Subject: Insulated aerial work truck for power line crews

We build truck bodies: we cut, fold and weld steel. Regional grid operators ask us for a truck from which two people can work on live overhead lines, in an insulated bucket on a boom. We expect to sell 120 a year. Please design everything that goes on the chassis.

The crew needs a working height of 19 m (bucket floor plus 2 m) and a side reach of 10.5 m from the slewing centre to the far side of the bucket, with 200 kg aboard. The boom must turn round and round without a stop. The bucket should turn half a turn either way from straight out, rise a further 350 mm with the boom still, and stay level within 3° under full load without correction.

Insulation is for 45 kV, with at least 1 m free of metal between bucket and truck in every position. People standing beside the truck must also be protected if the boom touches a line.

On the road we are held to 12.5 t gross, 2.55 m wide without mirrors and 4.0 m high; our customers' garages take 9.2 m. On site the truck must set up within a width of 6 m. It stands outdoors all year, and greasing gets forgotten.

The chassis is a two-axle cab-over: wheelbase 4,500 mm, frame 860 mm wide with its top 1,100 mm above the ground, ending 6,900 mm behind the front axle. The cab roof is 2.8 m high. It has a 24 V supply and a power take-off with an SAE B pump flange.

Body and boom, fitted, may cost us 150,000 euros without the chassis. We can't wind or lay up glass fibre, and there is no money for large press tools. Our laser takes sheets of 4 by 2 m, and our press brake folds 4 m.

---

**What the reach asks of the truck**

I rate the bucket at 220 kg (2.16 kN), a tenth above the request. At full reach its centre is 11.1 m from the boom's knee, so the load alone makes 24 kNm there. With the weight of boom and bucket I estimate 93 kNm at the knee (89 with the bucket swung sideways), and 104 kNm at the foot of the lower boom when that lies level. These two cases size the steel.

**Getting 19 m of height into 9.2 m of truck**

1. *A folding boom with a telescoping upper arm.* A plain two-arm boom with the same 4.96 m lower boom needs an upper arm of about 8.65 m for 19 m. Stowed, that makes the truck about 9.7 m long, and it reaches only 10 m sideways. A straight telescope could be short enough, but the barrier that protects people on the ground would then sit in a box through which another section slides. So the lower boom is plain, and the upper one runs out by 2.5 m.

2. *The booms lie side by side.* The stowed lower boom's top is at 3.80 m. The 346 mm upper boom on top of it would make 4.14 m, and the elbow clears the cab roof by only about 0.13 m, so the pair can't go down far enough. The upper boom lies 520 mm to the left instead. The price is twist in the elbow, which a 180 x 20 mm torque tube and a 150 mm hollow knee pin carry.

3. *The column stands by the rear axle.* The knee then comes over the cab and the bucket over the rear deck, and neither sets the truck's length.

**Standing firm inside 6 m**

4. *Outrigger beams pass each other.* Beams in line would meet in the middle. With the same 550 mm left in the housing they could run out only 430 mm, for a span of 3.2 m between legs. Side by side, each beam is 1,950 mm long and runs out 1,300 mm, for 4.92 m. The truck weighs about 110 kN, so the boom shifts the resultant by at most 104/110 = 0.95 m, against 2.46 m to the legs at the sides. Tipping over the front legs, and the share of slope and wind, have yet to be worked out. Each 80 mm jack holds π/4 x 80² x 23 MPa = 116 kN.

5. *Column and slewing drive.* The column is 400 x 400 x 12 mm tube, at about 63 MPa under 104 kNm with the boom over a corner. A bought worm drive, rated at 135 kNm, locks itself and has no end stop. A rotary union with a slip ring carries oil and current through it.

**Keeping 45 kV away from two groups of people**

6. *The extension is the main barrier.* It is a laminate box, 170 x 250 x 22 mm and 6 m long. Drawn in, 1,210 mm lies between the upper boom's steel mouth and the steel in the tip. The telescope cylinder lies inside the extension, and its metal ends 3.1 m short of the steel in the tip. If it were 1 m longer, it would come within about 0.95 m of the bucket when that is swung back and the boom is 15° below level. Hoses on the booms don't conduct, and the bucket's stop works by air.

7. *A second barrier protects people on the ground.* The lower boom and the link under it each have a 480 mm gap between their steel halves, bridged by laminate that is bonded and bolted.

8. *Laminate, bought as box and bar.* The shop can make none. The insulators in lower boom and link are phenolic glass cloth, for its price. The extension is wound glass-epoxy, which is twice as stiff. In phenolic, and with 3.5 m of run-out, it would let the bucket tilt by about 5.5° at full reach, 4.0° of it from bending laminate, and twist by up to about 4.5°. Its 6 m box is no catalogue size and must be made to order.

**Moving the booms and keeping the floor level**

9. *Lower boom, link, turret and elbow form a parallelogram*, so the elbow rises without tilting. Beyond it a rod would have to change length with the telescope. Two equal cylinders in a closed oil circuit do the work: the upper boom strokes one, and the other tilts the bucket back.

10. *The upper boom's cylinder has a 150 mm bore.* Its lever is shortest under heavy load with the boom 15° below level, at 262 mm: 93/0.262 = 355 kN at most, and it pushes 406 kN.

11. *The telescope pushes gently.* Run out, its 50 mm rod stands free over 3.52 m, pinned at one end and guided by the gland at the other. It buckles at about π² x 210,000 x 307,000/(0.7 x 3,520)² = 105 kN, and full pressure on the 70 mm piston gives 88 kN, which is too near. A 90 bar relief valve holds the push to 35 kN.

12. *The upper boom is two folded channels*, 8 mm thick at the root and 5 mm at the mouth, welded along the middle of the sides, where bending stress is least. The root bears about 105 MPa.

**How the shop makes it**

- Upper boom: S355 sheet, laser cut and folded. The 5.54 m half shells are made in lengths of 3.26 and 2.28 m to fit the brake.
- Lower boom, link, outriggers and column: S355 box tube, sawn, drilled and welded. No tooling.
- Cheeks, lugs and horns: S355 plate, laser cut. Bores for the main pins are finished after welding, because welding moves them.
- Seats of the slewing drive: faced after welding, round a 400 mm pilot.
- Pins that come out: 42CrMo4, zinc plated. The tip's axle and three of the levelling cylinders' four pins are S355, because they are welded in.
- Deck and lockers: S235 sheet, laser cut, folded and welded. The deck is three panels, none over 2 m along the truck.
- Bucket and liner: rotomoulded, in PA6 with a 10 mm wall and HDPE with 5 mm. Moulds for this process are cheap enough for 120 a year; the shape needs 2° of draft and large radii.
- Slide pads: PA6, sawn and milled; acetal sheet, cut and formed hot to fit over the tubes.

**What we buy**

Cylinders with their valves, the extension's wound box, slewing drive, bucket rotator, pump, tank, valve banks, interlock manifold, switches, lamps, latches and hinges. The main pivots get self-lubricating bronze bushes, since greasing is forgotten.

**Order of assembly**

1. Weld subframe, outrigger housings, deck, column, boom rests and lockers; face the column's flange; paint.
2. Fit pump and electrical units to the chassis, set the body on it, fill the gap beside the frame with packers, and bolt up.
3. Fit tank, lamps and mud flaps; slide in the outriggers.
4. Bolt on slewing drive and turret.
5. Join the lower boom's and the link's halves over their laminate, and inject epoxy.
6. Pin on link, lift cylinder, lower boom and elbow.
7. Slide the extension into the upper boom, and pin that to the elbow.
8. Fit levelling bracket, rotator and bucket; connect hoses, fill and bleed; test.

**Check against the brief**

- Working height 19 m: met, 20.07 m with the bucket lift up.
- Side reach 10.5 m: met, 11.0 m with the bucket swung outward.
- Load 200 kg: rated at 220 kg; to be proved by the load and stability tests.
- Slewing without a stop: met, as the drive has no end stop and oil and current pass through the rotary union.
- Bucket lift 350 mm: met, 400 mm.
- Half a turn either way: missed in part. It holds only with the bucket lift right up and the upper boom level or higher. With the lift lower, a valve ends the swing at 230° from the stowed position, short of the boom. With the lift up and the boom below level no valve does so, and the operator must keep the bucket clear. An interlock must keep that stop in force there, and keep the boom from going below level while the bucket is past it. Is the half turn that remains enough for the buyer?
- Level within 3°: missed under load, though narrowly. The linkage keeps within about 0.6°, but at full reach I expect about 3.1°. The laminate stands 3.78 m out of the mouth, where 3.5 m of run-out would make it 4.78 m, and so bends by about 4.0/2 x 3.78/4.78 = 1.6°; steel, play and linkage add 1.5°. The operator can trim that out, but the brief allows no correction, so the extension needs a stiffer winding or a thicker wall. With the bucket swung sideways the laminate also twists, which trim can't correct: by up to about 4.5 x 3.78/4.78 = 3.6° if the winding is no stiffer in twist than phenolic, and by 1.8° if it is twice as stiff. The winding, and the tilt that remains with it, have to be worked out with its maker.
- 1 m free of metal in every position: met along the boom once it is off its rests, with 1.21 m at the least. Missed through the air: with the boom drawn in and the bucket swung back, the bucket hangs only about 0.1 m from the upper boom's steel mouth. Missed when stowed too, because the steel rest under the extension stands only 0.38 m from the steel in the tip, and the bucket's steel column ends only 0.18 m above the deck. Until the extension is out far enough to keep 1 m to all steel of boom and truck, an interlock must hold booms and bucket so low that the crew can't reach a line, and above that height it must keep the extension out; that run-out has to be worked out. The telescope cylinder travels with the extension, and its metal keeps over 1.8 m from the bucket.
- 45 kV, and protection on the ground: to be tested; the ground barriers are 480 mm long, and in some positions less air than that parts the steel on their two sides. The least air at line height has to be worked out and tested too; if it fails, the steel there must move apart. The lower boom's steel below its barrier reaches about 6.3 m up, and a line that touches it there is not parted from the truck. Do the buyer's lines hang that low? If so, the barrier must move down.
- 12.5 t gross: estimated at 11.2 t without crew and tools, which leaves 1.3 t for them; to be weighed.
- Length 9.2 m: met, 8.33 m. Width 2.55 m: met, 2.54 m over the feet. Height 4.0 m: met, 3.83 m.
- Set-up within 6 m: met, 5.14 m over the feet.
- Fit to the chassis: met; the body is drawn for the 860 mm frame with its top at 1,100 mm, the pump has an SAE B flange, and the electrical units take 24 V.
- Outdoors with little grease: bushes chosen for it, steel painted or plated; wear to be tested.
- 150,000 euros: not costed, and the price of the wound extension has to be worked out. Sawn tube and laminate, rotomoulding and bought hydraulics serve it.
- 4 m machines and no winding or laying up of glass fibre: met; the longest fold is 3.26 m, and the largest sheet about 3.1 x 2.0 m. 120 a year: to be tested against the shop's hours.

The model that follows doesn't have the two interlocks yet. They, the sums for tipping, the height of the ground barriers and the air at them, and the bucket's remaining tilt hold up its release.

design.py (build123d, millimetres) builds the pieces and their assembly, and ends with product, the parts list, where each made piece names the folder of its shop programs. Part 1 of 5:

FILE: design.py
"""Insulated aerial work truck, 20 m: a welded body and a folding, telescoping boom on a bought chassis cab."""
from collections import namedtuple
from functools import cache
from math import acos, cos, degrees, dist, pi, radians, sin, tan

from build123d import *

# x runs aft from the front axle. A box section is (width, height, wall), a round one (diameter, wall).
# An outline runs anticlockwise round corners (x, y) and circles (x, y, radius); a hole is (x, y, diameter).


def polar(radius, angle, centre=(0, 0)):
    return centre[0] + radius * cos(radians(angle)), centre[1] + radius * sin(radians(angle))


RATED_LOAD, OIL_BAR = 2160, 230  # 220 kg in the bucket; the setting of the relief valves
SIDES = (-1, 1)  # left, right
FIT, SEAM, END_PLAY = 0.2, 0.5, 1  # play of a welded piece in its hole; half a gap; play beside an eye

# Chassis cab
WHEELBASE, TYRE_D, TYRE_W, RIM_D, SPINDLE_D = 4500, 1020, 280, 560, 150
FRONT_Y, REAR_Y, TWIN, SPARE = 1050, 1070, 310, (5990, 0, 525)
STUD_CIRCLE, STUDS = 335, 10  # ISO 4107 wheel
FRAME_Y, FRAME_TOP, FRAME_H, FRAME_T, FRAME_X = 430, 1100, 280, 8, (-1000, 6900)
PTO, PUMP_PILOT, PUMP_BOLTS = (1250, 170, 640), 101.6, 146  # SAE B two-bolt flange
CAB_Y, CAB_FLOOR, GLASS_T, HEADLAMP = 1130, 1200, 6, (800, 970)
BATTERY_POSTS, BATTERY_BOLTS, SWITCH_BOLTS = (470, 510), [(x, 880) for x in (1700, 2050, 2200)], [(x, 870) for x in (1537, 1563)]
UNIT_X, UNIT_Z = (2500, 3040, 3460), 930  # control box, interlock valve and emergency pump, on the right of the frame
CAB = [(-1150, 735), (540, 735), (255, 2595, 180), (-600, 2450, 310), (-760, 1540, 400)]
ARCH = [(-535, 700), (600, 700), (600, 1236), (-60, 780, 425)]
DOOR = [(-1010, 915), (-545, 915), (-440, 1070), (-310, 1180), (-140, 1245), (-56, 1370), (-56, 2545), (-805, 2545), (-1010, 1720)]
DOOR_GLASS = [(-921, 1796), (-156, 1950), (-205, 2435, 50), (-755, 2420, 60)]
LOUVRE = [(-45, 1980), (215, 2090, 40), (255, 2555), (-45, 2555)]
ROOF_BEAD = [(427, 2600), (500, 2600), (500, 2820), (230, 2820), (230, 2767), (255, 2595, -172)]
SCREEN, REAR_GLASS = (1900, 720, 2130), (1300, 440, 2210)  # width, height, level

# Subframe and deck
RAIL, BEARER, POST, HANGER = (100, 250, 8), (50, 80, 3), (100, 100, 4), (50, 50, 3)  # rail and bearer
DECK_Z, DECK_T, DECK_R, DECK_Y, SKIRT = FRAME_TOP + RAIL[1], 3, 4, 1240, 263
FLOOR = DECK_Z + DECK_T
DECK_X = (1070, 3050, 5050, 7030)  # three panels, to fit the laser table
BEARER_L, BEARER_X = 800, (1430, 1670, 2490, 3550, 4305, 4510, 5330, 6950)
SHEAR_T, SHEAR_X, SHEAR_W, MOUNT_W, MOUNT_Z = 10, (2800, 3800), 200, 760, (900, 1010)
PACKER, BUMPER_BOLT_X = (60, 170, 3), 6740  # packers are chosen to fill the gap beside the frame
RAIL_OUT = FRAME_Y + PACKER[2]
MARKERS, MARKER_Z, TAIL_MARKER = (1310, 3900, 6135), 1060, (6955, 1240)
TAIL_LAMP, TAIL_PLATE_Z = (975, 965), 1040
BUMPER, BUMPER_L, BUMPER_AT = (80, 120, 10), 2240, (7070, 490)  # the wall bears the 61 kN of UN R58
EARTH_AT = (6930, 700)  # on the right bracket of the underrun bar
GUARD, GUARD_X, GUARD_Z, GUARD_Y, GUARD_BEARERS = (25, 100, 2), {-1: 1105, 1: 1225}, (528, 845), 1225, (1430, 2490, 3550)
GUARD_END, GUARD_PLATE, GUARD_PLATE_X = 3795, (180, 100, 2), 3040
LADDER_X, LADDER_Y, RUNG, RUNG_Z = (6350, 6750), 1205, (40, 30, 3), range(400, 1200, 240)  # on the right
WING_AT, WING_R, WING_W, WING_T, WING_ARC, WING_BEND, WING_LIP, WING_HANGERS = (4510, 450), 640, 600, 2, (18, 162), 6, 50, (750, 1130)
WING_KNEE = polar(40, WING_ARC[0] - 90, polar(WING_R - WING_BEND, WING_ARC[0]))
FLAP, FLAP_BOLTS, FLAP_BOLT_Z = (580, 440, 6), (-220, 0, 220), WING_KNEE[1] - 50
HANDRAIL_D, HANDRAIL_AT, HANDRAIL_L, HANDRAIL_H, HANDRAIL_R, STANCHIONS = 25, (6190, 1200), 800, 140, 75, (670, 750)
TANK, TANK_AT, TANK_BOLTS = (700, 450, 400), (2000, 0), [(x, y) for x in (-280, 280) for y in (-245, 245)]
TANK_HOLE = (1580, 100)  # for the tank's hoses

# Lockers and rear box
SHEET, SHEET_R, DOOR_GAP, STILE, SILL, LINTEL, LIP = 2, 3, 3, 18, 20, 30, 22
LOCKER_L, LOCKER_D, LOCKER_H, LOCKER_X, LOCKER_Y, LOCKERS = 1446, 450, 480, 1220, 1215, 3
CATCH_BAR = (25, 25, 2)
DOOR_L, DOOR_H = LOCKER_L - 2 * (STILE + DOOR_GAP), LOCKER_H - SILL - LINTEL - 2 * DOOR_GAP
HINGE_D, HINGE_L, HINGE_X, HINGE_OFF, DOOR_SWING = 12, 60, 590, 6.5, 90
RIB_Z, STAY_X, STAY_D, STAY_LOW, STAY_SWING = 275, 660, 6, 192, 88  # the stays are taut before the hinges stop
LATCH, LATCH_X, LATCH_Z, LATCH_REACH = 96, 420, 340, 100
BOX_X, BOX_W, BOX_D, BOX_Z, BOX_Y, BOX_NOTCH = 6557, 665, 550, 715, 1234, 1305
BOX_DOOR, BOX_DOOR_Z, BOX_HINGE_Z, BOX_LATCH_X = (298, 520), 1010, 200, 80
VALVE_BOLTS, BOX_HOLE_Z = (-80, 80), 480
PANEL, PANEL_Y, PANEL_VALVE, PANEL_STOP = (340, DECK_Z - BOX_Z - SHEET, 8), 1034, (-50, 140), (120, 140)  # a valve bracket on each side

# Outriggers: left and right lie side by side
HOUSING, BEAM, LEG, SHANK = (160, 250, 8), (130, 220, 12), (160, 160, 8), (130, 130, 8)
PAIR_X, STAGGER, HOUSING_Z = (1010, 5825), 100, DECK_Z - HOUSING[1] / 2
HOUSING_L, BEAM_L, LEG_L, SHANK_Z, LEG_Y, LEG_BAND = 1960, 1950, 1170, (27, 1070), 1160, (80, 5)
FOOT, FOOT_Z, LEG_GAP, CAP_T = (260, 220, 15), (455, 385), 15, 10
ANKLE_Z, ANKLE_GAP = 75, 82  # the foot hangs on a pin in the inner leg, and tilts 10 degrees each way
SLIDER_T, SLIDER_L, SLIDER_LEG, SLIDER_PEG = 6, 280, 58, 42  # plastic pads in the slides, planed to suit the tubes
BEAM_TAIL = LEG[1] / 2 - LEG_Y + BEAM_L
BEAM_PADS = (BEAM_TAIL - SLIDER_L / 2, BEAM_TAIL - 1.5 * SLIDER_L - 15)  # above and below; a steel bearing plate lies opposite each
LEG_PAD_Z, SWITCH_D = SHANK_Z[1] - SLIDER_L / 2, 18
TARGET, SWITCH_NOSE, BEAM_SWITCH_NOSE = (40, 40, 5), 8, HOUSING[2] - 1  # a beam's switch reaches its target, but not the beam's own wall
BEAM_PINS, JACK_PIN_Z, MOUTH_FRAME = (930, -1030), 1100, (210, 360, 25)  # a beam that is right out bears on this frame and on the mount plate
HOSE_HOLE, BUNDLE_HOLE, BEAM_HOLE_Y, LEG_HOLE_Z = 40, 100, -1040, 1160  # each has a grommet

# Pins and bushes
PIN_D, SMALL_D, KNEE_D, KNEE_BORE, PLAY, SMALL_PLAY = 60, 30, 150, 120, 0.1, 0.3  # the bores of the large pins are line-bored after welding
BOSS, KNEE_BOSS = (100, 70, 60), (190, 165, 40)  # outside, bore, length; the bores take ISO 4379 bushes
KEEPER_T, KEEPER_R, KEEPER_ARM = 8, 44, 62
PIN_HEAD, PIN_TIP, CLIP_PLAY, STUB_D, STUB_SPIGOT, CENTRE_HOLE = (40, 5), 4, 0.6, 76, 60, 4
CLIP = (28.6, 1.5, 1.6)  # DIN 471, 30: groove diameter, ring, groove width
AXLE_D, TIP_BOSS, TIP_BUSH = 90, (125, 100, 186), (120, 5, 60)  # the bush's flange, its thickness and the length
CAP_BOLTS = {PIN_D: [polar(17, a) for a in (90, 270)], AXLE_D: [polar(28, a) for a in range(45, 360, 90)]}
CAP_THREAD, CAP_HOLE = 20, (8.5, 25)
HEXAGONS = {6: (10, 4, 7), 8: (13, 5.3, 9.2), 10: (16, 6.4, 11.4), 12: (18, 7.5), 16: (24, 10, 19.6), 20: (30, 12.5)}  # flats, head, lock nut
WASHER, SLEW_WASHER = (30, 10.5, 2.5), (37, 21, 3)  # ISO 7093, under heads that bear on plastics; ISO 7089
CLEAR = {6: 6.6, 8: 9, 10: 11, 12: 13.5, 16: 17.5, 20: 22}

# Pedestal and turret; the turret's origin is on the slewing axis, on top of its base plate
SLEW_X, PEDESTAL, FLANGE_Z, FLANGE_T, FLANGE_D = 4480, (400, 400, 12), 2524, 38, 660
DRIVE_D, DRIVE_H, DRIVE_BOLTS, RING_BOLTS, UNION_HOLE, PEDESTAL_HOLE_Z = 720, 100, 300, 260, 200, 2250
DRIVE_ANGLES, RING_ANGLES = range(0, 360, 30), range(15, 360, 30)  # clear of the pedestal's corners, and of the cheeks
PILOT_D, FACING, CLAMP_HOLES = 400, 2, [polar(150, a) for a in range(0, 360, 90)]  # both seats are faced after welding, round a pilot
TURRET_Z = FLANGE_Z + 2 * FLANGE_T + DRIVE_H
CROSS_X = (1450, 2490, SLEW_X - (PEDESTAL[0] + RAIL[0]) / 2, SLEW_X + (PEDESTAL[0] + RAIL[0]) / 2, 6950)
CHEEK_T, CHEEK_GAP, WEB_T = 20, 262, 10
CHEEK_Y, CHEEK_OUT = (CHEEK_GAP + CHEEK_T) / 2, CHEEK_GAP + 2 * CHEEK_T
CHEEK = [(-320, 0), (307, 0), (545, 665), (545, 940), (260, 940), (260, 825), (170, 760), (-320, 150)]
CHEEK_WINDOW = [(-140, 25), (85, 25), (85, 82), (-140, 82)]
ROOT_PIN, LINK_PIN, TIES, TIE, TURRET_VALVE = (410, 850), (40, 300), ((424, 652), (234, 271)), (90, 12), (-40, 150)
TURRET_STOP = (120, 450)  # on the right cheek
BACK_WEB, BACK_LEAN, FRONT_WEB = (285, 560), 20, (-305, 140)  # foot and length

# Lower boom and link; x from the rear pin
LOWER, LOWER_L, LOWER_UP, LOWER_SWING, BOOM_END = (200, 300, 6), 4960, 95, 82, 80
GAP, LAP = (-3205, -2725), 690  # the insulating gap
BOND, PORT = 3, 10  # the gap in each lap, and the hole by which epoxy is injected into it
INSERT = (LOWER[0] - 2 * (LOWER[2] + BOND), LOWER[1] - 2 * (LOWER[2] + BOND), 20)
LAP_BOLTS, BACKING = [(x, z) for x in (110, 360, 610) for z in (-90, 90)], (640, 230, 20)
SIDE_T, LUG_T, LIFT_PIN, HATCH = 12, 15, (-1905, -170), (385, 130, 3)
LINK, LINK_GAP, LINK_LAP, LINK_BOLTS, FORK_L, FORK_LAP = (180, 120, 6), (-3320, -2840), 300, (60, 150, 240), (1200, 80), 220
BOSS_Y = CHEEK_GAP / 2 - END_PLAY - BOSS[2]  # the bosses' inner ends; the link's width puts each fork near the middle of its bush
INSULATOR = (LINK[0] - 2 * (LINK[2] + BOND), LINK[1] - 2 * (LINK[2] + BOND))
REST_X, REST_TOP, PRONG = 1450, 2900, (90, 20)
PRONG_GAP, REST_PLATE, RUBBER_T = 260, (120, 420, 12), 8  # the link's insulator passes between the prongs with 50 to each side

# Elbow; its origin is the knee, on which the upper boom swings
KNEE, UPPER_Y, DROOP, UPPER_SWING = (-360, 3235), -520, 15, 95
ELBOW_PIN = (SLEW_X + ROOT_PIN[0] - LOWER_L - KNEE[0], TURRET_Z + ROOT_PIN[1] - KNEE[1])
ELBOW_LINK = (SLEW_X + LINK_PIN[0] - LOWER_L - KNEE[0], TURRET_Z + LINK_PIN[1] - KNEE[1])
ELBOW_BOX, TORQUE_TUBE, TORQUE_AT = (200, 200, 12), (180, 20), (255, -165)
HORN_T, HORN_OUT, HORN_PIN, HUB, HUB_L, KNEE_OUT = 25, 230, (140, -268), (190, 20), 244, 8

# Upper boom and extension; x along the boom from the knee
UPPER, UPPER_R, UPPER_UP, SHELL_X = (240, 340, 5), 15, 340, (-60, 3200, 5480)  # two lengths, to fit the brake
UPPER_ROOT = (UPPER[0] + 6, UPPER[1] + 6, UPPER[2] + 3)  # the root length is thicker, and flush inside
JIB_T, UPPER_PIN, TELE_PIN, HEAD_TOP, HEAD_HOLE = 25, (1545, 83), (-120, 285), (-340, 528), (-230, 410)
EXTENSION, EXTENSION_X, GLASS_R, TELE_STROKE = (170, 250, 22), (900, 6900), 25, 2500
PAD, PAD_PLAY, PAD_BOLTS, PAD_WEB, PAD_X = (120, 200), 1, (-40, 40), 13, (965, 5410)
PAD_LEAD, SEAM_GROOVE, KEEL_W, KEEL_BOLTS = 4, (20, 4), 50, (-30, 30)  # the narrow keel pad leaves a lane for the hose chain
TOP_PAD_L = 280  # the upper tail pad runs on toward the mouth, and spreads its load along the boom's thin top
CHAIN_Y, CHAIN_H, CHAIN_R, CHAIN_X, CHAIN_BOLTS = (28, 100), 35, 125, (700, 2750), [(x, 195) for x in (-130, -85)]
SHOE_X, SHOE_T, HOSE_WAY = 3520, 12, (45, 60)  # inside the extension
PAD_T = [(UPPER[i] - EXTENSION[i]) / 2 - UPPER[2] - PAD_PLAY for i in (0, 1)]  # at the sides; above and below
BAND_T = 12  # round the mouth, under the collar
BAND = (UPPER[0] + 2 * BAND_T, UPPER[1] + 2 * BAND_T)
COVER_T, COVER_R, COLLAR_X, COLLAR_H, TIP_COVER_X, TIP_COVER_H = 4, 10, (5340, 5590), 390, (6545, 6880), 262
SPIGOT, SPIGOT_X, TIP_BOLTS = (120, 200, 10), (6690, 7050), [(x, y) for x in (6740, 6840) for y in (-30, 30)]
TIP_PIN = (7230, 310)
SADDLE_X, SADDLE_T, SADDLE_R, SADDLE_L, SADDLE_EAR = (1670, 4305, 5730), 6, 10, 120, 70
SADDLE_FLARE, SADDLE_SWITCH = 30, 85  # the ears catch a boom that comes down 45 aside
SADDLE_UP = [UPPER_UP - depth / 2 - RUBBER_T - SADDLE_T for depth in (UPPER_ROOT[1], UPPER[1], EXTENSION[1])]
SADDLE_Z = [KNEE[1] + up / cos(radians(DROOP)) - (x - KNEE[0]) * tan(radians(DROOP)) for x, up in zip(SADDLE_X, SADDLE_UP)]

# Levelling: master and slave span two like triangles, one opening as the other shuts
LEVEL_ARM, LEVEL_CRANK, LEVEL_SHUT, LEVEL_EYE, LEVEL_OFF, MASTER_WAY, SLAVE_WAY = 540, 150, 29, 36, 55, -11, 184
LEVEL_SPARE = 10  # stroke left at each end, for trim and warm oil
MASTER_BASE, MASTER_CRANK = polar(LEVEL_ARM, MASTER_WAY), polar(LEVEL_CRANK, MASTER_WAY + LEVEL_SHUT + DROOP)
SLAVE_BASE, SLAVE_CRANK = polar(LEVEL_ARM, SLAVE_WAY), polar(LEVEL_CRANK, SLAVE_WAY - LEVEL_SHUT - UPPER_SWING + DROOP)
MASTER_Y, SLAVE_Y = UPPER_ROOT[0] / 2 + JIB_T + LEVEL_OFF, SPIGOT[0] / 2 + JIB_T + LEVEL_OFF  # from the middle of the upper boom
MASTER_GAP = 2 * MASTER_Y - HORN_OUT  # between the inner horn and the elbow's outrider
MASTER_GRIP, OUTRIDER_Y = HORN_T + MASTER_GAP + CHEEK_T, UPPER_Y + HORN_OUT / 2 + MASTER_GAP + CHEEK_T / 2

# Bucket; x and z from the tip pin
BUCKET_Y, BRACKET_T, BRACKET_BEAM, BRACKET_AT, TABLE = 50, 40, (120, 120, 8), (95, 87), (240, 200, 15)
BRACKET_Y, AXLE_COLLAR, AXLE_SPIGOT = UPPER_Y + SLAVE_Y + LEVEL_OFF, 120, 80
ROTATOR_Z, ROTATOR_BOLTS = BRACKET_AT[1] + BRACKET_BEAM[1] / 2 + TABLE[2], [(x, y) for x in (-95, 95) for y in (-60, 60)]
ROTATOR_NECK, ROTATOR_H, NOSE, NOSE_BOLTS = 90, 405, (-260, 248), [(y, z) for y in (-95, 95) for z in (-45, 45)]
NOSE_PLATE, SLEEVE, SLEEVE_Z, COLUMN, COLUMN_Z = (240, 140, 15), (140, 140, 8.5), (380, 720), (110, 110, 8), (-130, 790)
COLUMN_X = BRACKET_AT[0] + NOSE[0] - NOSE_PLATE[2] - SLEEVE[0] / 2
HOIST_X, HOIST_Z, HOIST_STROKE, HOIST_GAP, CARRIER_T = -365, (235, 780), 400, 60, 10
HOSE_GUARD, HOSE_GUARD_Z = (140, 140, 4), (575, 790)
BUCKET, BUCKET_AT, BUCKET_T, BUCKET_R, BUCKET_LIP, BUCKET_DRAFT = (1000, 700, 955), (-1155, 825), 10, 90, 30, 2
LINER_T, LINER_GAP, LIP_R = 5, 18, 10
LEDGE_H, LEDGE_IN, LEDGE_L = 430, 140, 560  # a step moulded into the right-hand wall
TREAD, TREAD_X, TREAD_Z, ANCHORS, BUCKET_STOP = (150, 280, 40, 4), -535, (0, 370), ((-580, 670), (-490, 670)), (-400, 690)  # on the right carrier
BACK_PLATE, BACK_DOWN, BACK_BOLTS, INNER_T = (400, 760, 15), 470, [(y, z) for y in (-150, 150) for z in (-320, 0, 320)], 5
CONSOLE, CONSOLE_AT, CONSOLE_VALVE = (285, 220, 505), (-478, 280), (-490, 600)

# Cylinders. closed: pin to pin; length: base pin to gland; eyes: their widths; valve: place of the holding valve; wall: of the eyes.
EYE_WALL = 12
Ram = namedtuple("Ram", "bore tube rod closed stroke length pin eyes valve wall", defaults=[EYE_WALL])


def reach(pivot, moving, fixed, turn):
    """From a fixed pin to a pin that has swung anticlockwise about a pivot."""
    arm = (Vector(moving) - Vector(pivot)).rotate(Axis.Z, turn)
    return (Vector(pivot) + arm - Vector(fixed)).length


LIFT = [reach(ROOT_PIN, Vector(ROOT_PIN) + Vector(LIFT_PIN), LINK_PIN, -a) for a in (0, LOWER_SWING)]
FOLD = [reach((0, 0), UPPER_PIN, HORN_PIN, a - DROOP) for a in (0, UPPER_SWING)]
LEVEL = [reach((0, 0), MASTER_CRANK, MASTER_BASE, a - DROOP) for a in (0, UPPER_SWING)]
LIFT_RAM = Ram(110, 130, 70, LIFT[0], LIFT[1] - LIFT[0], 1450, PIN_D, (2 * (BOSS_Y - END_PLAY), LOWER[0] - 2), 560)
FOLD_RAM = Ram(150, 170, 70, FOLD[0], FOLD[1] - FOLD[0], 1110, PIN_D, (UPPER_ROOT[0] - 2, HORN_OUT - 2 * HORN_T - 2), 200, 25)  # stiff eyes take the load out to the lugs
SLAVE_RAM = Ram(80, 92, 36, LEVEL[0] - LEVEL_SPARE, LEVEL[1] - LEVEL[0] + 2 * LEVEL_SPARE, 362, PIN_D, (LEVEL_EYE, LEVEL_EYE), 0)
MASTER_RAM = SLAVE_RAM._replace(eyes=(MASTER_GAP - 2, LEVEL_EYE))
BEAM_RAM = Ram(50, 60, 36, BEAM_PINS[0] - BEAM_PINS[1], 1300, 1850, SMALL_D, (HOUSING[0] - 2 * HOUSING[2] - 2, BEAM[0] - 2 * BEAM[2] - 2), 0)
JACK_RAM = Ram(80, 95, 56, JACK_PIN_Z - ANKLE_Z, 750, 900, SMALL_D, (LEG[0] - 2 * LEG[2] - 2, ANKLE_GAP - 2), 0)
HOIST_RAM = Ram(40, 50, 25, HOIST_Z[1] - HOIST_Z[0], HOIST_STROKE, 510, SMALL_D, (HOIST_GAP - 2, COLUMN[0] - 2), 435)
TELE_RAM = Ram(70, 80, 50, 0, TELE_STROKE, 2700, PIN_D, (0, UPPER[0] - 2 * UPPER[2] - 2), 0)
TELE_BLOCK, RAM_BASE = 130, 15

# Places of the groups
ROOT = (SLEW_X + ROOT_PIN[0], TURRET_Z + ROOT_PIN[1])
TURRET = Pos(SLEW_X, 0, TURRET_Z)
BOOM, TIE_BAR, ELBOW = Pos(ROOT[0], 0, ROOT[1]), TURRET * Pos(LINK_PIN[0], 0, LINK_PIN[1]), Pos(KNEE[0], 0, KNEE[1])
HORNS = ELBOW * Pos(0, UPPER_Y, 0)
JIB = HORNS * Rot(0, DROOP, 0)

JIB_AXIS, JIB_TIP = JIB * Pos(0, 0, UPPER_UP), JIB * Pos(TIP_PIN[0], 0, TIP_PIN[1])
WRIST = Pos(JIB_TIP.position)
BASKET = WRIST * Pos(0, BUCKET_Y - UPPER_Y, 0)
BACK_WALL = Pos(BUCKET[0] / 2, 0, 0) * Rot(0, BUCKET_DRAFT, 0) * Pos(0, 0, -BACK_DOWN)  # from the middle of the bucket's rim


# ---------------------------------------------------------------- Features that many pieces share

def belt(corners):
    """The face inside an outline; a negative radius is a hollow curve."""
    spots = [(Vector(c[:2]), c[2] if len(c) > 2 else 0) for c in corners]
    runs = []
    for (a, ra), (b, rb) in zip(spots, spots[1:] + spots[:1]):
        out = (b - a).normalized().rotate(Axis.Z, -degrees(acos((ra - rb) / (b - a).length)))
        runs.append((a + out * ra, b + out * rb))
    with BuildSketch() as face:
        with BuildLine():
            for (start, end), (after, _) in zip(runs, runs[1:] + runs[:1]):
                Line(start, end)
                if (after - end).length > 1e-6:
                    TangentArc(end, after, tangent=end - start)
        make_face()
    return face.sketch

def oblong(width, height, radius=0, x=0, y=0):
    a, b = width / 2 - radius, height / 2 - radius
    return [(x - a, y - b, radius), (x + a, y - b, radius), (x + a, y + b, radius), (x - a, y + b, radius)]


def plate(outline, thickness, holes=(), windows=(), plane=Plane.XZ):
    """A flat piece about its middle plane; a number as the outline is a disc's diameter."""
    with BuildPart() as part:
        with BuildSketch(plane):
            add(belt(outline)) if isinstance(outline, list) else Circle(outline / 2)
            for x, y, d in holes:
                with Locations((x, y)):
                    Circle(d / 2, mode=Mode.SUBTRACT)
            for window in windows:
                add(belt(window), mode=Mode.SUBTRACT)
        extrude(amount=thickness / 2, both=True)
    return part.part


def rod(d, start, end, mode=Mode.ADD):
    add(Solid.make_cylinder(d / 2, dist(start, end), Plane(start, z_dir=Vector(end) - Vector(start))), mode=mode)


def drill(d, at, way, depth):
    rod(d, at, tuple(Vector(at) + Vector(way) * depth), Mode.SUBTRACT)


def block(xs, ys, zs, radius=0, mode=Mode.ADD):
    box = Solid.make_box(*(abs(b - a) for a, b in (xs, ys, zs)), Plane((min(xs), min(ys), min(zs))))
    add(box.fillet(radius, box.edges()) if radius else box, mode=mode)


ALONG_X, ALONG_Y, ALONG_Z = Plane.YZ, Plane((0, 0, 0), (1, 0, 0), (0, 1, 0)), Plane.XY


def tube(section, start, end, plane=ALONG_X, holes=(), radius=None):
    """A length of box or round tube; holes are (diameter, point, way) and go right through."""
    with BuildPart() as part:
        with BuildSketch(plane.offset(start)):
            if len(section) == 2:
                Circle(section[0] / 2)
                Circle(section[0] / 2 - section[1], mode=Mode.SUBTRACT)
            else:
                width, height, wall = section
                radius = radius or 2 * wall
                RectangleRounded(width, height, radius)
                RectangleRounded(width - 2 * wall, height - 2 * wall, radius - wall, mode=Mode.SUBTRACT)
        extrude(amount=end - start)
        for d, at, way in holes:
            drill(d, tuple(Vector(at) - Vector(way) * max(section)), way, 2 * max(section))
    return part.part


def channel(width, legs, thickness, radius, start, end, plane=ALONG_X):
    """Folds a U in the open part: outside sizes, the web on the plane's x axis, the legs toward its y."""
    out, x = radius + thickness, width / 2
    with BuildPart() as part:
        with BuildSketch(plane.offset(start)):
            add(belt([(-x, legs), (out - x, out, out), (x - out, out, out), (x, legs),
                      (x - thickness, legs), (x - out, out, -radius), (out - x, out, -radius), (thickness - x, legs)]))
        extrude(amount=end - start)
    add(part.part)


def bond(outer, inner, radius, length, holes):
    """The epoxy between a tube's bore and the section inside it, along x from the end of the lap; radius: of the bore's corners, and of the section's."""
    with BuildPart() as part:
        with BuildSketch(ALONG_X):
            RectangleRounded(outer[0] - 2 * outer[2], outer[1] - 2 * outer[2], radius[0])
            RectangleRounded(*inner[:2], radius[1], mode=Mode.SUBTRACT)
        extrude(amount=length)
        for d, at, way in holes:
            drill(d, tuple(Vector(at) - Vector(way) * max(outer)), way, 2 * max(outer))
    return part.part


def peg(depth):
    """How far from the middle of a section of that depth the screws of its pads stand."""
    return depth / 2 + SLIDER_T - SLIDER_PEG


def slider(section, length, hole):
    """A plastic channel over the top of a box section that runs along y; a screw stands in the hole in each leg."""
    width, depth, wall = section
    with BuildPart() as part:
        channel(width + 2 * SLIDER_T, SLIDER_LEG, SLIDER_T, 2 * wall, -length / 2, length / 2, Plane((0, 0, depth / 2 + SLIDER_T), X, Y))
        drill(hole, (-width, 0, peg(depth)), X, 2 * width)
    return part.part


def turned(profile):
    """A piece about z, from its (radius, z) corners."""
    with BuildPart() as part:
        with BuildSketch(Plane.XZ):
            Polygon(*profile, align=None)
        revolve(axis=Axis.Z)
    return part.part


X, Y, Z = (1, 0, 0), (0, 1, 0), (0, 0, 1)
FORE, LEFT, DOWN = (-1, 0, 0), (0, -1, 0), (0, 0, -1)


# ---------------------------------------------------------------- Chassis cab, bought
# Its steering, springs and doors are drawn fixed, and each twin wheel and set of wheel nuts as one piece

MOUNT_X = [x + dx for x in PAIR_X for dx in (-300, 300)] + [*SHEAR_X, BUMPER_BOLT_X]
MOUNT_BOLTS = [(x, z) for x in MOUNT_X for z in MOUNT_Z]  # drilled through plate and frame on the truck
FRAME_BOLTS = SWITCH_BOLTS + [(x + dx, UNIT_Z) for x in UNIT_X for dx in VALVE_BOLTS]


def make_chassis():
    hub, low = TYRE_D / 2, FRAME_TOP - FRAME_H
    with BuildPart() as part:
        for s in SIDES:
            block(FRAME_X, (s * FRAME_Y, s * (FRAME_Y - 80)), (low, FRAME_TOP))
            block(FRAME_X, (s * (FRAME_Y - FRAME_T), s * (FRAME_Y - 80)), (low + FRAME_T, FRAME_TOP - FRAME_T), mode=Mode.SUBTRACT)
            for x in (0, WHEELBASE):  # leaf springs
                add(Pos(x, s * 385, 0) * plate([(-750, low + 4), (-750, low - 40), (0, hub + 330, 300), (750, low - 40), (750, low + 4), (680, low + 4),
                                                (0, hub + 440, -300), (-680, low + 4)], 70))
            for x in (-850, 330):  # cab mounts
                block((x - 60, x + 60), (s * 355, s * 425), (FRAME_TOP, CAB_FLOOR))
            block((-1000, -900), (s * 360, s * 420), (480, low))
            rod(35, (-900, s * 1090, 650), (-580, s * 1090, 650))  # lower step
            block((-760, -700), (s * 400, s * 1090), (635, 665))
            block((-760, -700), (s * 360, s * 420), (635, low))
        for x in (-950, 1900, 3200, 5200, SPARE[0], 6850):  # cross members
            block((x - 45, x + 45), (FRAME_T - FRAME_Y, FRAME_Y - FRAME_T), (low + 30, low + 170))
        block((-1090, -980), (-1100, 1100), (385, 505), 10)  # front underrun bar
        for x, y in ((0, FRONT_Y), (WHEELBASE, REAR_Y)):  # axles, with a shoulder and a cap at each wheel
            rod(SPINDLE_D - 0.2, (x, -y - 100, hub), (x, y + 100, hub))
            disc = y + (80 if x == 0 else -TWIN / 2)
            for s in SIDES:
                rod(300, (x, s * (disc - 170), hub), (x, s * (disc - 15.2), hub))
                rod(190, (x, s * (disc + 15.2), hub), (x, s * (y + 135), hub))
        with Locations((WHEELBASE, 0, hub)):
            Sphere(220)
        block((-800, 500), (-360, 360), (520, FRAME_TOP + 60), 40)  # engine
        block((480, PTO[0]), (-200, 280), (500, 930), 20)  # gearbox with its power take-off
        rod(100, (PTO[0] - 30, -60, 780), (WHEELBASE - 150, 0, hub + 30))
        block((1470, 1960), (-1100, -420), (560, 965), 70)  # fuel tank
        block((1600, 1800), (-600, -425), (830, 900))
        block((1090, 1500), (-1080, -760), (600, 890), 30)  # urea tank and its cap
        rod(75, (1170, -1000, 880), (1170, -1000, 950))
        block((6890, 6930), (-40, 40), (900, 960), 6)  # socket of the rear lamps' loom
        block((2080, 2160), (-1000, -425), (950, 985))
        rod(100, (2120, -980, 670), (2120, -980, 960))  # fuel filter
        rod(SPINDLE_D - 0.2, (*SPARE[:2], SPARE[2] - 110), (*SPARE[:2], low + 40))  # spare wheel carrier
        rod(260, (*SPARE[:2], SPARE[2] - 115), (*SPARE[:2], SPARE[2] - 95))
        with Locations(*[Location((x, s * FRAME_Y, z), (90, 0, 0)) for x, z in MOUNT_BOLTS for s in SIDES]):
            Cylinder(CLEAR[16] / 2, 2 * FRAME_T, mode=Mode.SUBTRACT)
        for d, bolts in (16, BATTERY_BOLTS), (8, FRAME_BOLTS):
            for x, z in bolts:
                drill(CLEAR[d], (x, FRAME_Y, z), LEFT, FRAME_T)
        drill(PUMP_PILOT, PTO, FORE, 12)
        for s in SIDES:
            drill(12, (PTO[0], PTO[1], PTO[2] + s * PUMP_BOLTS / 2), FORE, 25)
    return part.part


def make_tyre():
    r, w, seat = TYRE_D / 2, TYRE_W / 2, RIM_D / 2
    with BuildPart() as part:
        with BuildSketch(Plane.XZ):
            add(belt([(seat, 30 - w), (seat + 105, 90 - w, 90), (r - 35, 50 - w, 35), (r - 35, w - 50, 35), (seat + 105, w - 90, 90), (seat, w - 30)]))
            with Locations(*[(r, z) for z in (-69, -23, 23, 69)]):
                Rectangle(24, 10, mode=Mode.SUBTRACT)
        revolve(axis=Axis.Z)
    return part.part


def wheel(disc, back):
    """A steel wheel whose outer face looks along z; disc: where it is bolted, back: how far the rim reaches inward."""
    seat, w = RIM_D / 2, TYRE_W / 2 - 25
    with BuildPart() as part:
        add(turned([(SPINDLE_D / 2, disc - 15), (190, disc - 15), (seat - 25, disc - 75), (seat - 25, -back), (seat, -back), (seat, w), (seat - 14, w),
                    (seat - 25, w - 25), (seat - 25, disc - 40), (195, disc + 15), (SPINDLE_D / 2, disc + 15)]))
        for k in range(STUDS):
            drill(40, (*polar(222, 360 / STUDS * (k + 0.5)), disc + 20), DOWN, 100)
    return part.part


def make_wheel():
    return wheel(80, TYRE_W / 2 - 25)


def make_twin_wheel():
    return wheel(-TWIN / 2, TWIN + TYRE_W / 2 - 25)


def make_wheel_nuts():
    with BuildPart() as part:
        add(tube((STUD_CIRCLE + 4, 4), 0, 1, ALONG_Z))
        with BuildSketch():
            with PolarLocations(STUD_CIRCLE / 2, STUDS):
                RegularPolygon(16, 6, major_radius=False)
        extrude(amount=35)
    return part.part


def cab_room():
    return plate([(-1040, CAB_FLOOR + 80), (440, CAB_FLOOR + 80), (255, 2595, 130), (-600, 2450, 260), (-760, 1540, 350)], 2 * CAB_Y - 100)


def opening(width, height, level, xs):
    return Pos(sum(xs) / 2, 0, level) * plate(oblong(width, height, 70), xs[1] - xs[0], plane=Plane.YZ)


@cache
def cab_skin():
    with BuildPart() as part:
        add(plate(CAB, 2 * CAB_Y))
        fillet([e for f in part.faces().filter_by(Axis.Y) for e in f.edges() if e.bounding_box().max.Z > CAB[0][1] + 1], 110)
        add(plate(ARCH, 2 * CAB_Y), mode=Mode.SUBTRACT)
        block((-1020, 600), (-880, 880), (700, CAB_FLOOR), mode=Mode.SUBTRACT)
        block((-1200, -1020), (-CAB_Y, CAB_Y), (700, 1180), mode=Mode.SUBTRACT)
        add(cab_room(), mode=Mode.SUBTRACT)
        add(plate(DOOR_GLASS, 2 * CAB_Y), mode=Mode.SUBTRACT)
        add([opening(*SCREEN, (-1200, -700)), opening(*REAR_GLASS, (300, 600))], mode=Mode.SUBTRACT)
        for y in (-CAB_Y, CAB_Y):
            with BuildSketch(Plane.XZ.offset(y)):
                add(belt(DOOR))  # shut lines and creases
                offset(belt(DOOR), -10, mode=Mode.SUBTRACT)
                for a, b in (((-56, 2560), (330, 2560)), ((-1000, 1265), (400, 1420)), ((40, 1400), (130, 1490)), ((130, 1490), (360, 1575))):
                    add(belt([(*a, 5), (*b, 5)]))
            extrude(amount=7, both=True, mode=Mode.SUBTRACT)
            add(Pos(0, y, 0) * plate([(-930, 775), (-600, 775), (-570, 870), (-970, 870)], 200), mode=Mode.SUBTRACT)  # step well
            add(Pos(-230, y, 1560) * plate(oblong(190, 100, 45), 30), mode=Mode.SUBTRACT)  # dish behind the handle
            rod(28, (-135, y - 4, 1485), (-135, y + 4, 1485))  # lock barrel
        for y in range(-750, 751, 250):  # beads over the back of the roof
            add(Pos(0, y, 0) * plate(ROOF_BEAD, 70), mode=Mode.SUBTRACT)
        for z in (1500, 1650, 1800):  # beads in the back wall
            block((540 - (z - 735) * 0.057 - 10, 600), (-900, 900), (z - 25, z + 25), mode=Mode.SUBTRACT)
    return part.part


def doorway(side):
    return Pos(0, side * CAB_Y, 0) * extrude(Plane.XZ * offset(belt(DOOR), -5), 50, both=True)


def make_cab():
    return cab_skin() - [doorway(s) for s in SIDES]


def make_cab_door(side):
    return cab_skin() & doorway(side)


def pane(size, xs):
    with BuildPart() as part:
        add(opening(*size, xs))
        add(plate(CAB, 2 * CAB_Y), mode=Mode.INTERSECT)
        add(Pos(GLASS_T if xs[0] < 0 else -GLASS_T, 0, 0) * plate(CAB, 2 * CAB_Y), mode=Mode.SUBTRACT)
    return part.part


def make_windscreen():
    return pane(SCREEN, (-1200, -700))


def make_rear_window():
    return pane(REAR_GLASS, (300, 600))


def make_window_seal():
    with BuildPart() as part:
        with BuildSketch(Plane.XZ):
            add(belt(DOOR_GLASS))
            offset(belt(DOOR_GLASS), -22, mode=Mode.SUBTRACT)
        extrude(amount=15, both=True)
    return part.part


def make_door_glass():
    with BuildPart() as part:
        with BuildSketch(Plane.XZ):
            offset(belt(DOOR_GLASS), -22)
        extrude(amount=GLASS_T / 2, both=True)
    return part.part


def make_louvre():
    with BuildPart() as part:
        add(plate(LOUVRE, 16))
        for z in range(2120, 2520, 75):
            for y in (-8, 8):
                block((-30, 230), (y - 4, y + 4), (z, z + 14), mode=Mode.SUBTRACT)
    return part.part


def make_mirror(side):
    """A hoop with two mirror heads; it stands off the door toward that side."""
    hoop = [(-850, 25, 1725), (-1010, 200, 1770), (-1000, 200, 2520), (-790, 25, 2515)]
    hoop = [(x, side * y, z) for x, y, z in hoop]
    with BuildPart() as part:
        with BuildLine():
            path = FilletPolyline(*hoop, radius=60)
        with BuildSketch(Plane(hoop[0], z_dir=path % 0)):
            Circle(14)
        sweep()
        for xs, ys, zs in (((-910, -810), (0, 50), (1670, 1780)), ((-840, -700), (0, 45), (2490, 2540))):
            block(xs, [side * y for y in ys], zs, 12)
        for xs, zs in (((-1000, -905), (2040, 2450)), ((-1025, -930), (1840, 2020))):
            block(xs, (side * 110, side * 290), zs, 35)
    return part.part


def make_door_handle():
    with BuildPart() as part:
        block((-120, 120), (-12, 12), (-20, 20), 10)
    return part.part


def make_indicator():
    with BuildPart() as part:
        block((-65, 65), (-8, 8), (-32, 32), 6)
    return part.part


def make_roof_lamp():
    with BuildPart() as part:
        block((-710, -630), (-30, 30), (2720, 2795), 12)
        add(plate(CAB, 2 * CAB_Y), mode=Mode.SUBTRACT)
    return part.part


def make_bumper():
    with BuildPart() as part:
        block((-1215, -1020), (-CAB_Y, CAB_Y), (610, 1175), 55)
        for s in SIDES:  # headlamp wells, and the air inlet between them
            add(Pos(-1210, s * HEADLAMP[0], HEADLAMP[1]) * plate(oblong(400, 180, 35), 40, plane=Plane.YZ), mode=Mode.SUBTRACT)
        for z in (740, 860, 980):
            block((-1220, -1180), (-500, 500), (z, z + 70), mode=Mode.SUBTRACT)
    return part.part


def make_headlamp():
    return plate(oblong(390, 170, 30), 20, plane=Plane.YZ)


def make_battery():
    with BuildPart() as part:
        block((1600, 2300), (FRAME_Y, 1000), (620, 940), 15)
        for y in BATTERY_POSTS:
            rod(18, (1650, y, 930), (1650, y, 960))
        for x, z in BATTERY_BOLTS:
            drill(16, (x, FRAME_Y, z), Y, 40)
    return part.part


def make_lighting_switch():
    with BuildPart() as part:
        block((1520, 1580), (FRAME_Y, 550), (830, 900), 6)
        for x, z in SWITCH_BOLTS:
            drill(8, (x, FRAME_Y, z), Y, 16)
    return part.part


def make_front_wing():
    return plate([(570, 245), (590, 245), (600, 500), (620, 500), (600, 1145), (335, 1145), (335, 1110), (250, 760, -300), (560, 500)], 700)


def make_air_intake():
    with BuildPart() as part:
        block((545, 700), (500, 800), (1145, 2370), 50)
    return part.part


def make_cab_interior():
    floor = CAB_FLOOR + 80
    with BuildPart() as part:
        block((-1020, 350), (-1060, 1060), (floor, floor + 30))
        block((-1000, -690), (-1060, 1060), (floor + 10, 1930), 60)
        for y in (-600, 600):
            block((-420, 120), (y - 260, y + 260), (floor + 10, 1650), 60)
            block((20, 180), (y - 250, y + 250), (1550, 2330), 60)
        rod(70, (-760, -600, 1750), (-600, -600, 2000))
        with Locations(Location((-600, -600, 2000), (0, 30, 0))):
            Torus(215, 17)
            Box(40, 430, 20)
    return part.part


# ---------------------------------------------------------------- Subframe and deck

HOUSINGS_END = STAGGER + HOUSING[0] / 2
LEG_X = [PAIR_X[0] - STAGGER, PAIR_X[0] + STAGGER, PAIR_X[1] + STAGGER, PAIR_X[1] - STAGGER]  # left and right, front and rear
TAIL_X = DECK_X[-1] - 10


def make_main_rail():
    return tube(RAIL, 0, PAIR_X[1] - PAIR_X[0] - 2 * HOUSINGS_END)


def make_tail_rail():
    return tube(RAIL, 0, TAIL_X - PAIR_X[1] - HOUSINGS_END)


def make_cross_tube():
    return tube(RAIL, RAIL[0] - RAIL_OUT, RAIL_OUT - RAIL[0], ALONG_Y)


def make_bearer():
    return tube(BEARER, -BEARER_L / 2, BEARER_L / 2, ALONG_Y)


def make_mount_plate():
    """Ties two outrigger housings to the rails and bolts to the chassis; z from the ground."""
    slots = [c for x in (STAGGER, -STAGGER) for w in [(HOUSING[0] + FIT) / 2]
             for c in ((x + w, DECK_Z - 10), (x + w, FRAME_TOP), (x - w, FRAME_TOP), (x - w, DECK_Z - 10))]
    low, top, x = MOUNT_Z[0] - 15, DECK_Z - 40, MOUNT_W / 2 - 30
    holes = [(bx - PAIR_X[0], z, CLEAR[16]) for bx, z in MOUNT_BOLTS[:4]]
    return plate([(-x, low, 30), (x, low, 30), (x, top, 30), *slots, (-x, top, 30)], SHEAR_T, holes)


def make_shear_plate():
    return plate(oblong(SHEAR_W, 440, 30, y=FRAME_TOP - 25), SHEAR_T, [(0, z, CLEAR[16]) for z in MOUNT_Z])


def make_packer():
    return plate(oblong(*PACKER[:2], 8, y=sum(MOUNT_Z) / 2), PACKER[2], [(0, z, CLEAR[20]) for z in MOUNT_Z])


def deck_panel(index):
    """Deck and both skirts in one fold; x from the front axle, z from the top of the deck."""
    start, end = DECK_X[index:index + 2]
    with BuildPart() as part:
        channel(2 * DECK_Y, SKIRT, DECK_T, DECK_R, start, end, Plane((0, 0, 0), LEFT, X))
        for s in SIDES:
            for x in [x for x in MARKERS if start < x < end]:
                block((x - 50, x + 50), (s * DECK_Y, s * (DECK_Y - DECK_T)), (-SKIRT, MARKER_Z - FLOOR - 25))
        for x, z in [(x, MARKER_Z) for x in MARKERS] + [TAIL_MARKER]:
            drill(CLEAR[6], (x, -DECK_Y, z - FLOOR), Y, 2 * DECK_Y)
        for x, s in zip(LEG_X, SIDES * 2):
            block((x - 110, x + 110), (s * (HOUSING_L / 2 - 5), s * DECK_Y), (-SKIRT, 0), mode=Mode.SUBTRACT)
        block((BOX_X - BOX_W / 2, BOX_X + BOX_W / 2), (-DECK_Y, -BOX_Y), (-SKIRT, BOX_NOTCH - FLOOR), mode=Mode.SUBTRACT)
        block(LADDER_X, (BOX_Y, DECK_Y), (-SKIRT, BOX_NOTCH - FLOOR), mode=Mode.SUBTRACT)
        add(Pos(SLEW_X, 0, 0) * plate(oblong(PEDESTAL[0] + 2, PEDESTAL[1] + 2, 2 * PEDESTAL[2]), 20, plane=Plane.XY), mode=Mode.SUBTRACT)
        for x, y in TANK_BOLTS:
            drill(CLEAR[10], (TANK_AT[0] + x, TANK_AT[1] + y, 0), DOWN, DECK_T)
        drill(BUNDLE_HOLE, (*TANK_HOLE, 0), DOWN, DECK_T)
    return part.part


def make_front_deck():
    return deck_panel(0)


def make_middle_deck():
    return deck_panel(1)


def make_rear_deck():
    return deck_panel(2)


def make_tail_plate():
    return plate(oblong(2 * (DECK_Y - DECK_T), DECK_Z - TAIL_PLATE_Z, 2 * DECK_R), DECK_T, plane=Plane.YZ)


def make_lamp_bracket():
    return plate(oblong(350, 400, 15, y=140), DECK_T, [(0, 0, CLEAR[6])], plane=Plane.YZ)


def make_bumper_bracket():
    x, z = BUMPER_AT[0] - BUMPER[0] / 2, BUMPER_AT[1] - BUMPER[1] / 2
    outline = [(x - 110, z), (x, z), (x, z + BUMPER[1] + 60), (x - 20, FRAME_TOP + 150), (x - 350, FRAME_TOP + 150), (x - 350, z + 170)]
    return plate(outline, SHEAR_T, [(BUMPER_BOLT_X, z, CLEAR[16]) for z in MOUNT_Z])


def make_underrun_bar():
    return tube(BUMPER, -BUMPER_L / 2, BUMPER_L / 2, ALONG_Y)


def make_left_guard_rail():
    return tube(GUARD, 0, GUARD_END - GUARD_X[-1])


def make_right_guard_rail():
    return tube(GUARD, 0, GUARD_END - GUARD_X[1])


def make_guard_post():
    return tube(GUARD, 0, GUARD_Z[1] - GUARD_Z[0] - GUARD[1], ALONG_Z)


def make_guard_hanger():
    return tube(HANGER, GUARD_Z[0] - GUARD[1] / 2 + 10 - DECK_Z + BEARER[1], 0, ALONG_Z)


def make_guard_plate():
    return plate(oblong(*GUARD_PLATE[:2], 5), GUARD_PLATE[2])


def make_ladder_stile():
    return tube(HANGER, RUNG_Z[0] - RUNG[1] - DECK_Z + BEARER[1], 0, ALONG_Z)


def make_ladder_rung():
    return tube(RUNG, LADDER_X[0] + HANGER[0] / 2, LADDER_X[1] - HANGER[0] / 2)

def make_mudguard():
    nose, (x, z) = WING_ARC[1], WING_KNEE
    tip = [polar(45, nose + 90, polar(r, nose)) for r in (WING_R, WING_R - WING_T)]
    with BuildPart() as part:
        add(plate([(x + WING_BEND, z - 80), (x, z, WING_BEND), (0, 0, WING_R), *tip, (0, 0, WING_T - WING_R), (x, z, WING_T - WING_BEND),
                   (x + WING_BEND - WING_T, z - 80)], WING_W))
        for y in FLAP_BOLTS:
            drill(CLEAR[8], (x, y, FLAP_BOLT_Z), X, 20)
    return part.part


def make_mudguard_lip():
    with BuildPart() as part:
        with BuildSketch(Plane.XZ):
            Circle(WING_R - WING_T)
            Circle(WING_R - WING_LIP, mode=Mode.SUBTRACT)
            Polygon((0, 0), polar(2000, WING_ARC[0]), polar(2000, 90), polar(2000, WING_ARC[1]), align=None, mode=Mode.INTERSECT)
        extrude(amount=WING_T / 2, both=True)
    return part.part


def make_mudguard_hanger():
    return tube(HANGER, WING_AT[1] + WING_R - DECK_Z + BEARER[1], 0, ALONG_Z)


def make_mud_flap():
    return plate(oblong(*FLAP[:2], 15, y=25 - FLAP[1] / 2), FLAP[2], [(y, 0, CLEAR[8]) for y in FLAP_BOLTS], plane=Plane.YZ)


def make_flap_strip():
    return plate(oblong(FLAP[0] - 20, 40, 8), DECK_T, [(y, 0, CLEAR[8]) for y in FLAP_BOLTS], plane=Plane.YZ)


def make_handrail():
    with BuildPart() as part:
        with BuildLine(Plane.XZ):
            FilletPolyline((0, 0), (0, HANDRAIL_H), (HANDRAIL_L, HANDRAIL_H), radius=HANDRAIL_R)
        with BuildSketch():
            Circle(HANDRAIL_D / 2)
        sweep()
    return part.part


def make_stanchion():
    with BuildPart() as part:
        rod(HANDRAIL_D, (0, 0, 0), (0, 0, HANDRAIL_H - HANDRAIL_D / 2))
    return part.part

# ---------------------------------------------------------------- Lockers and rear box; y from the front face inward

def angle(legs, length):
    """A sheet with one fold; its outer corner is at the origin, its legs run along +y and +z."""
    (a, b), out = legs, SHEET + SHEET_R
    return plate([(0, b), (out, out, out), (a, 0), (a, SHEET), (out, out, -SHEET_R), (SHEET, b)], length, plane=Plane.YZ)


def make_locker_shell():
    return angle((LOCKER_D - SHEET, LOCKER_H), LOCKER_L)


def make_locker_wall():
    back, top = LOCKER_D - SHEET, LOCKER_H - SHEET
    return plate([(SHEET, 0), (back, 0), (back - 6, top - 6, 6), (SHEET, top)], SHEET, plane=Plane.YZ)


def make_locker_front():
    height = DOOR_H + 2 * DOOR_GAP
    return plate(oblong(LOCKER_L, LOCKER_H, y=LOCKER_H / 2), SHEET, windows=[oblong(LOCKER_L - 2 * STILE, height, 2, y=SILL + height / 2)])


STAY_HOLES = [(STAY_D + 1, (s * STAY_X, 0, 0), Z) for s in SIDES]


def make_catch_bar():
    return tube(CATCH_BAR, 10 - LOCKER_L / 2, LOCKER_L / 2 - 10, holes=STAY_HOLES)


def make_locker_door():
    with BuildPart() as part:
        add(angle((LIP, DOOR_H), DOOR_L))
        for x in (-LATCH_X, LATCH_X):
            add(Pos(x, 0, LATCH_Z) * plate(oblong(LATCH + 1, LATCH + 1, 12), 10), mode=Mode.SUBTRACT)
    return part.part


def make_door_rib():
    return tube(CATCH_BAR, -STAY_X - 20, STAY_X + 20, holes=STAY_HOLES)


def make_door_stay():
    """A cord, knotted over the catch bar and under the door's rib; it hangs in a loop while the door is shut."""
    y, knot = SHEET + CATCH_BAR[0] / 2, CATCH_BAR[1] / 2 + STAY_D
    top, rib = LOCKER_H - LINTEL + knot, RIB_Z - knot
    with BuildPart() as part:
        with BuildLine(Plane.YZ):
            FilletPolyline((y, top), (y, top - 60), (y + 65, top - 90), (y + 65, STAY_LOW), (y + 30, STAY_LOW), (y + 30, rib + 60), (y, rib + 60), (y, rib), radius=12)
        with BuildSketch(Plane((0, y, top))):
            Circle(STAY_D / 2)
        sweep()
        for z in top, rib:
            rod(2 * STAY_D, (0, y, z - STAY_D), (0, y, z + STAY_D))
    return part.part


def make_box_shell():
    with BuildPart() as part:
        channel(BOX_W, DECK_Z - BOX_Z, SHEET, SHEET_R, -BOX_D, -SHEET, Plane.XZ)
    return part.part


def make_box_back():
    height = DECK_Z - BOX_Z
    return plate(oblong(BOX_W, height, 5, y=height / 2), SHEET, [(0, BOX_HOLE_Z, BUNDLE_HOLE)])


def make_valve_bracket():
    """Hangs from the deck, close behind the doors on the left and beside the ladder on the right."""
    x, top = PANEL[0] / 2, PANEL[1]
    holes = [(PANEL_VALVE[0] + dx, PANEL_VALVE[1], CLEAR[8]) for dx in VALVE_BOLTS] + [(*PANEL_STOP, 10)]
    return plate([(-x, 0), (x, 0), (x - 20, 220, 20), (120 - x, 300), (120 - x, top), (-x, top)], PANEL[2], holes)


def make_box_front():
    height = DECK_Z - BOX_Z - 15
    window = oblong(2 * BOX_DOOR[0] + 3 * DOOR_GAP, BOX_DOOR[1] + 2 * DOOR_GAP, 2, y=BOX_DOOR_Z - BOX_Z)
    return plate(oblong(BOX_W, height, 5, y=height / 2), SHEET, windows=[window])


def make_box_mullion():
    return tube(CATCH_BAR, -BOX_DOOR[1] / 2 - 25, BOX_DOOR[1] / 2 + 25, ALONG_Z)


def make_box_door():
    return plate(oblong(*BOX_DOOR, 2), SHEET)


def make_box_latch_door():
    return plate(oblong(*BOX_DOOR, 2), SHEET, windows=[oblong(LATCH + 1, LATCH + 1, 12, x=BOX_LATCH_X - (BOX_DOOR[0] + DOOR_GAP) / 2)])


def make_door_strip():
    """On the latched door; it holds the other one shut."""
    return plate(oblong(24, BOX_DOOR[1] - 10, 4), SHEET)


def hinge_half(way):
    """Axis x, the sheet toward +y; way -1 is the frame's half, which has the pin. Two dogs meet at the ends of the swing."""
    dog = (360 - DOOR_SWING) / 2
    with BuildPart() as part:
        rod(HINGE_D, (-way * 2, 0, 0), (way * HINGE_L / 2, 0, 0))
        block((way * 3, way * (HINGE_L / 2 - 1)), (2.5, HINGE_OFF), (way * 2, way * 18))
        with BuildSketch(Plane.YZ):
            Polygon((0, 0), *[polar(20, way * (dog + (360 - dog) * k / 3)) for k in range(4)][::way], align=None)
        extrude(amount=2.1, both=True, mode=Mode.SUBTRACT)
        drill(6.1, (-3, 0, 0), X, 28) if way > 0 else rod(6, (-3, 0, 0), (24, 0, 0))
    return part.part


def make_hinge_pin_half():
    return hinge_half(-1)


def make_hinge_door_half():
    return hinge_half(1)


def make_latch_pan():
    with BuildPart() as part:
        add(Pos(0, 9, 0) * plate(oblong(LATCH, LATCH, 12), 24))
        add(Pos(0, SHEET + 1, 0) * plate(oblong(LATCH + 24, LATCH + 24, 12), 2))
        drill(LATCH - 16, (0, -3, 0), Y, 17)
        drill(16.2, (0, 0, 0), Y, 30)
        for x, z in (-16.4, 30), (30, -16.4):  # the tongue's stops
            rod(6, (x, 20, z), (x, 32, z))
    return part.part


def make_latch_handle():
    behind = SHEET + CATCH_BAR[0] + END_PLAY
    with BuildPart() as part:
        block((-34, 34), (-2, 13.9), (-13, 13), 4)
        rod(16, (0, 10, 0), (0, behind, 0))
        rod(26, (0, 21.1, 0), (0, behind, 0))
        add(Pos(0, behind + 2, 0) * plate([(0, 0, 15), (0, LATCH_REACH - 10, 10)], 4))
    return part.part


# ---------------------------------------------------------------- Outriggers; each runs out toward its own -y

BEAM_SWITCH = (BEAM_PADS[1] - BEAM_RAM.stroke, 0)  # faces the target when the beam is right out


def make_housing():
    return tube(HOUSING, -HOUSING_L / 2, HOUSING_L / 2, ALONG_Y, [(SMALL_D, (0, BEAM_PINS[0], 0), X), (SWITCH_D, (0, *BEAM_SWITCH), X)])


def make_mouth_frame():
    width, height, wall = HOUSING
    return plate(oblong(*MOUTH_FRAME[:2], 20), MOUTH_FRAME[2], windows=[oblong(width - 2 * wall, height - 2 * wall, wall)])


def make_beam():
    pegs = [(8, (0, y, s * peg(BEAM[1])), X) for y, s in zip(BEAM_PADS, (1, -1))]
    return tube(BEAM, BEAM_TAIL - BEAM_L, BEAM_TAIL, ALONG_Y, [(SMALL_D, (0, BEAM_PINS[1], 0), X), (HOSE_HOLE, (0, BEAM_HOLE_Y, 0), Z), *pegs])


def make_beam_pad():
    """The beam slides on these, hanging by its weight; on its jack it rocks over onto the bearing plates."""
    return slider(BEAM, SLIDER_L, 14.5)
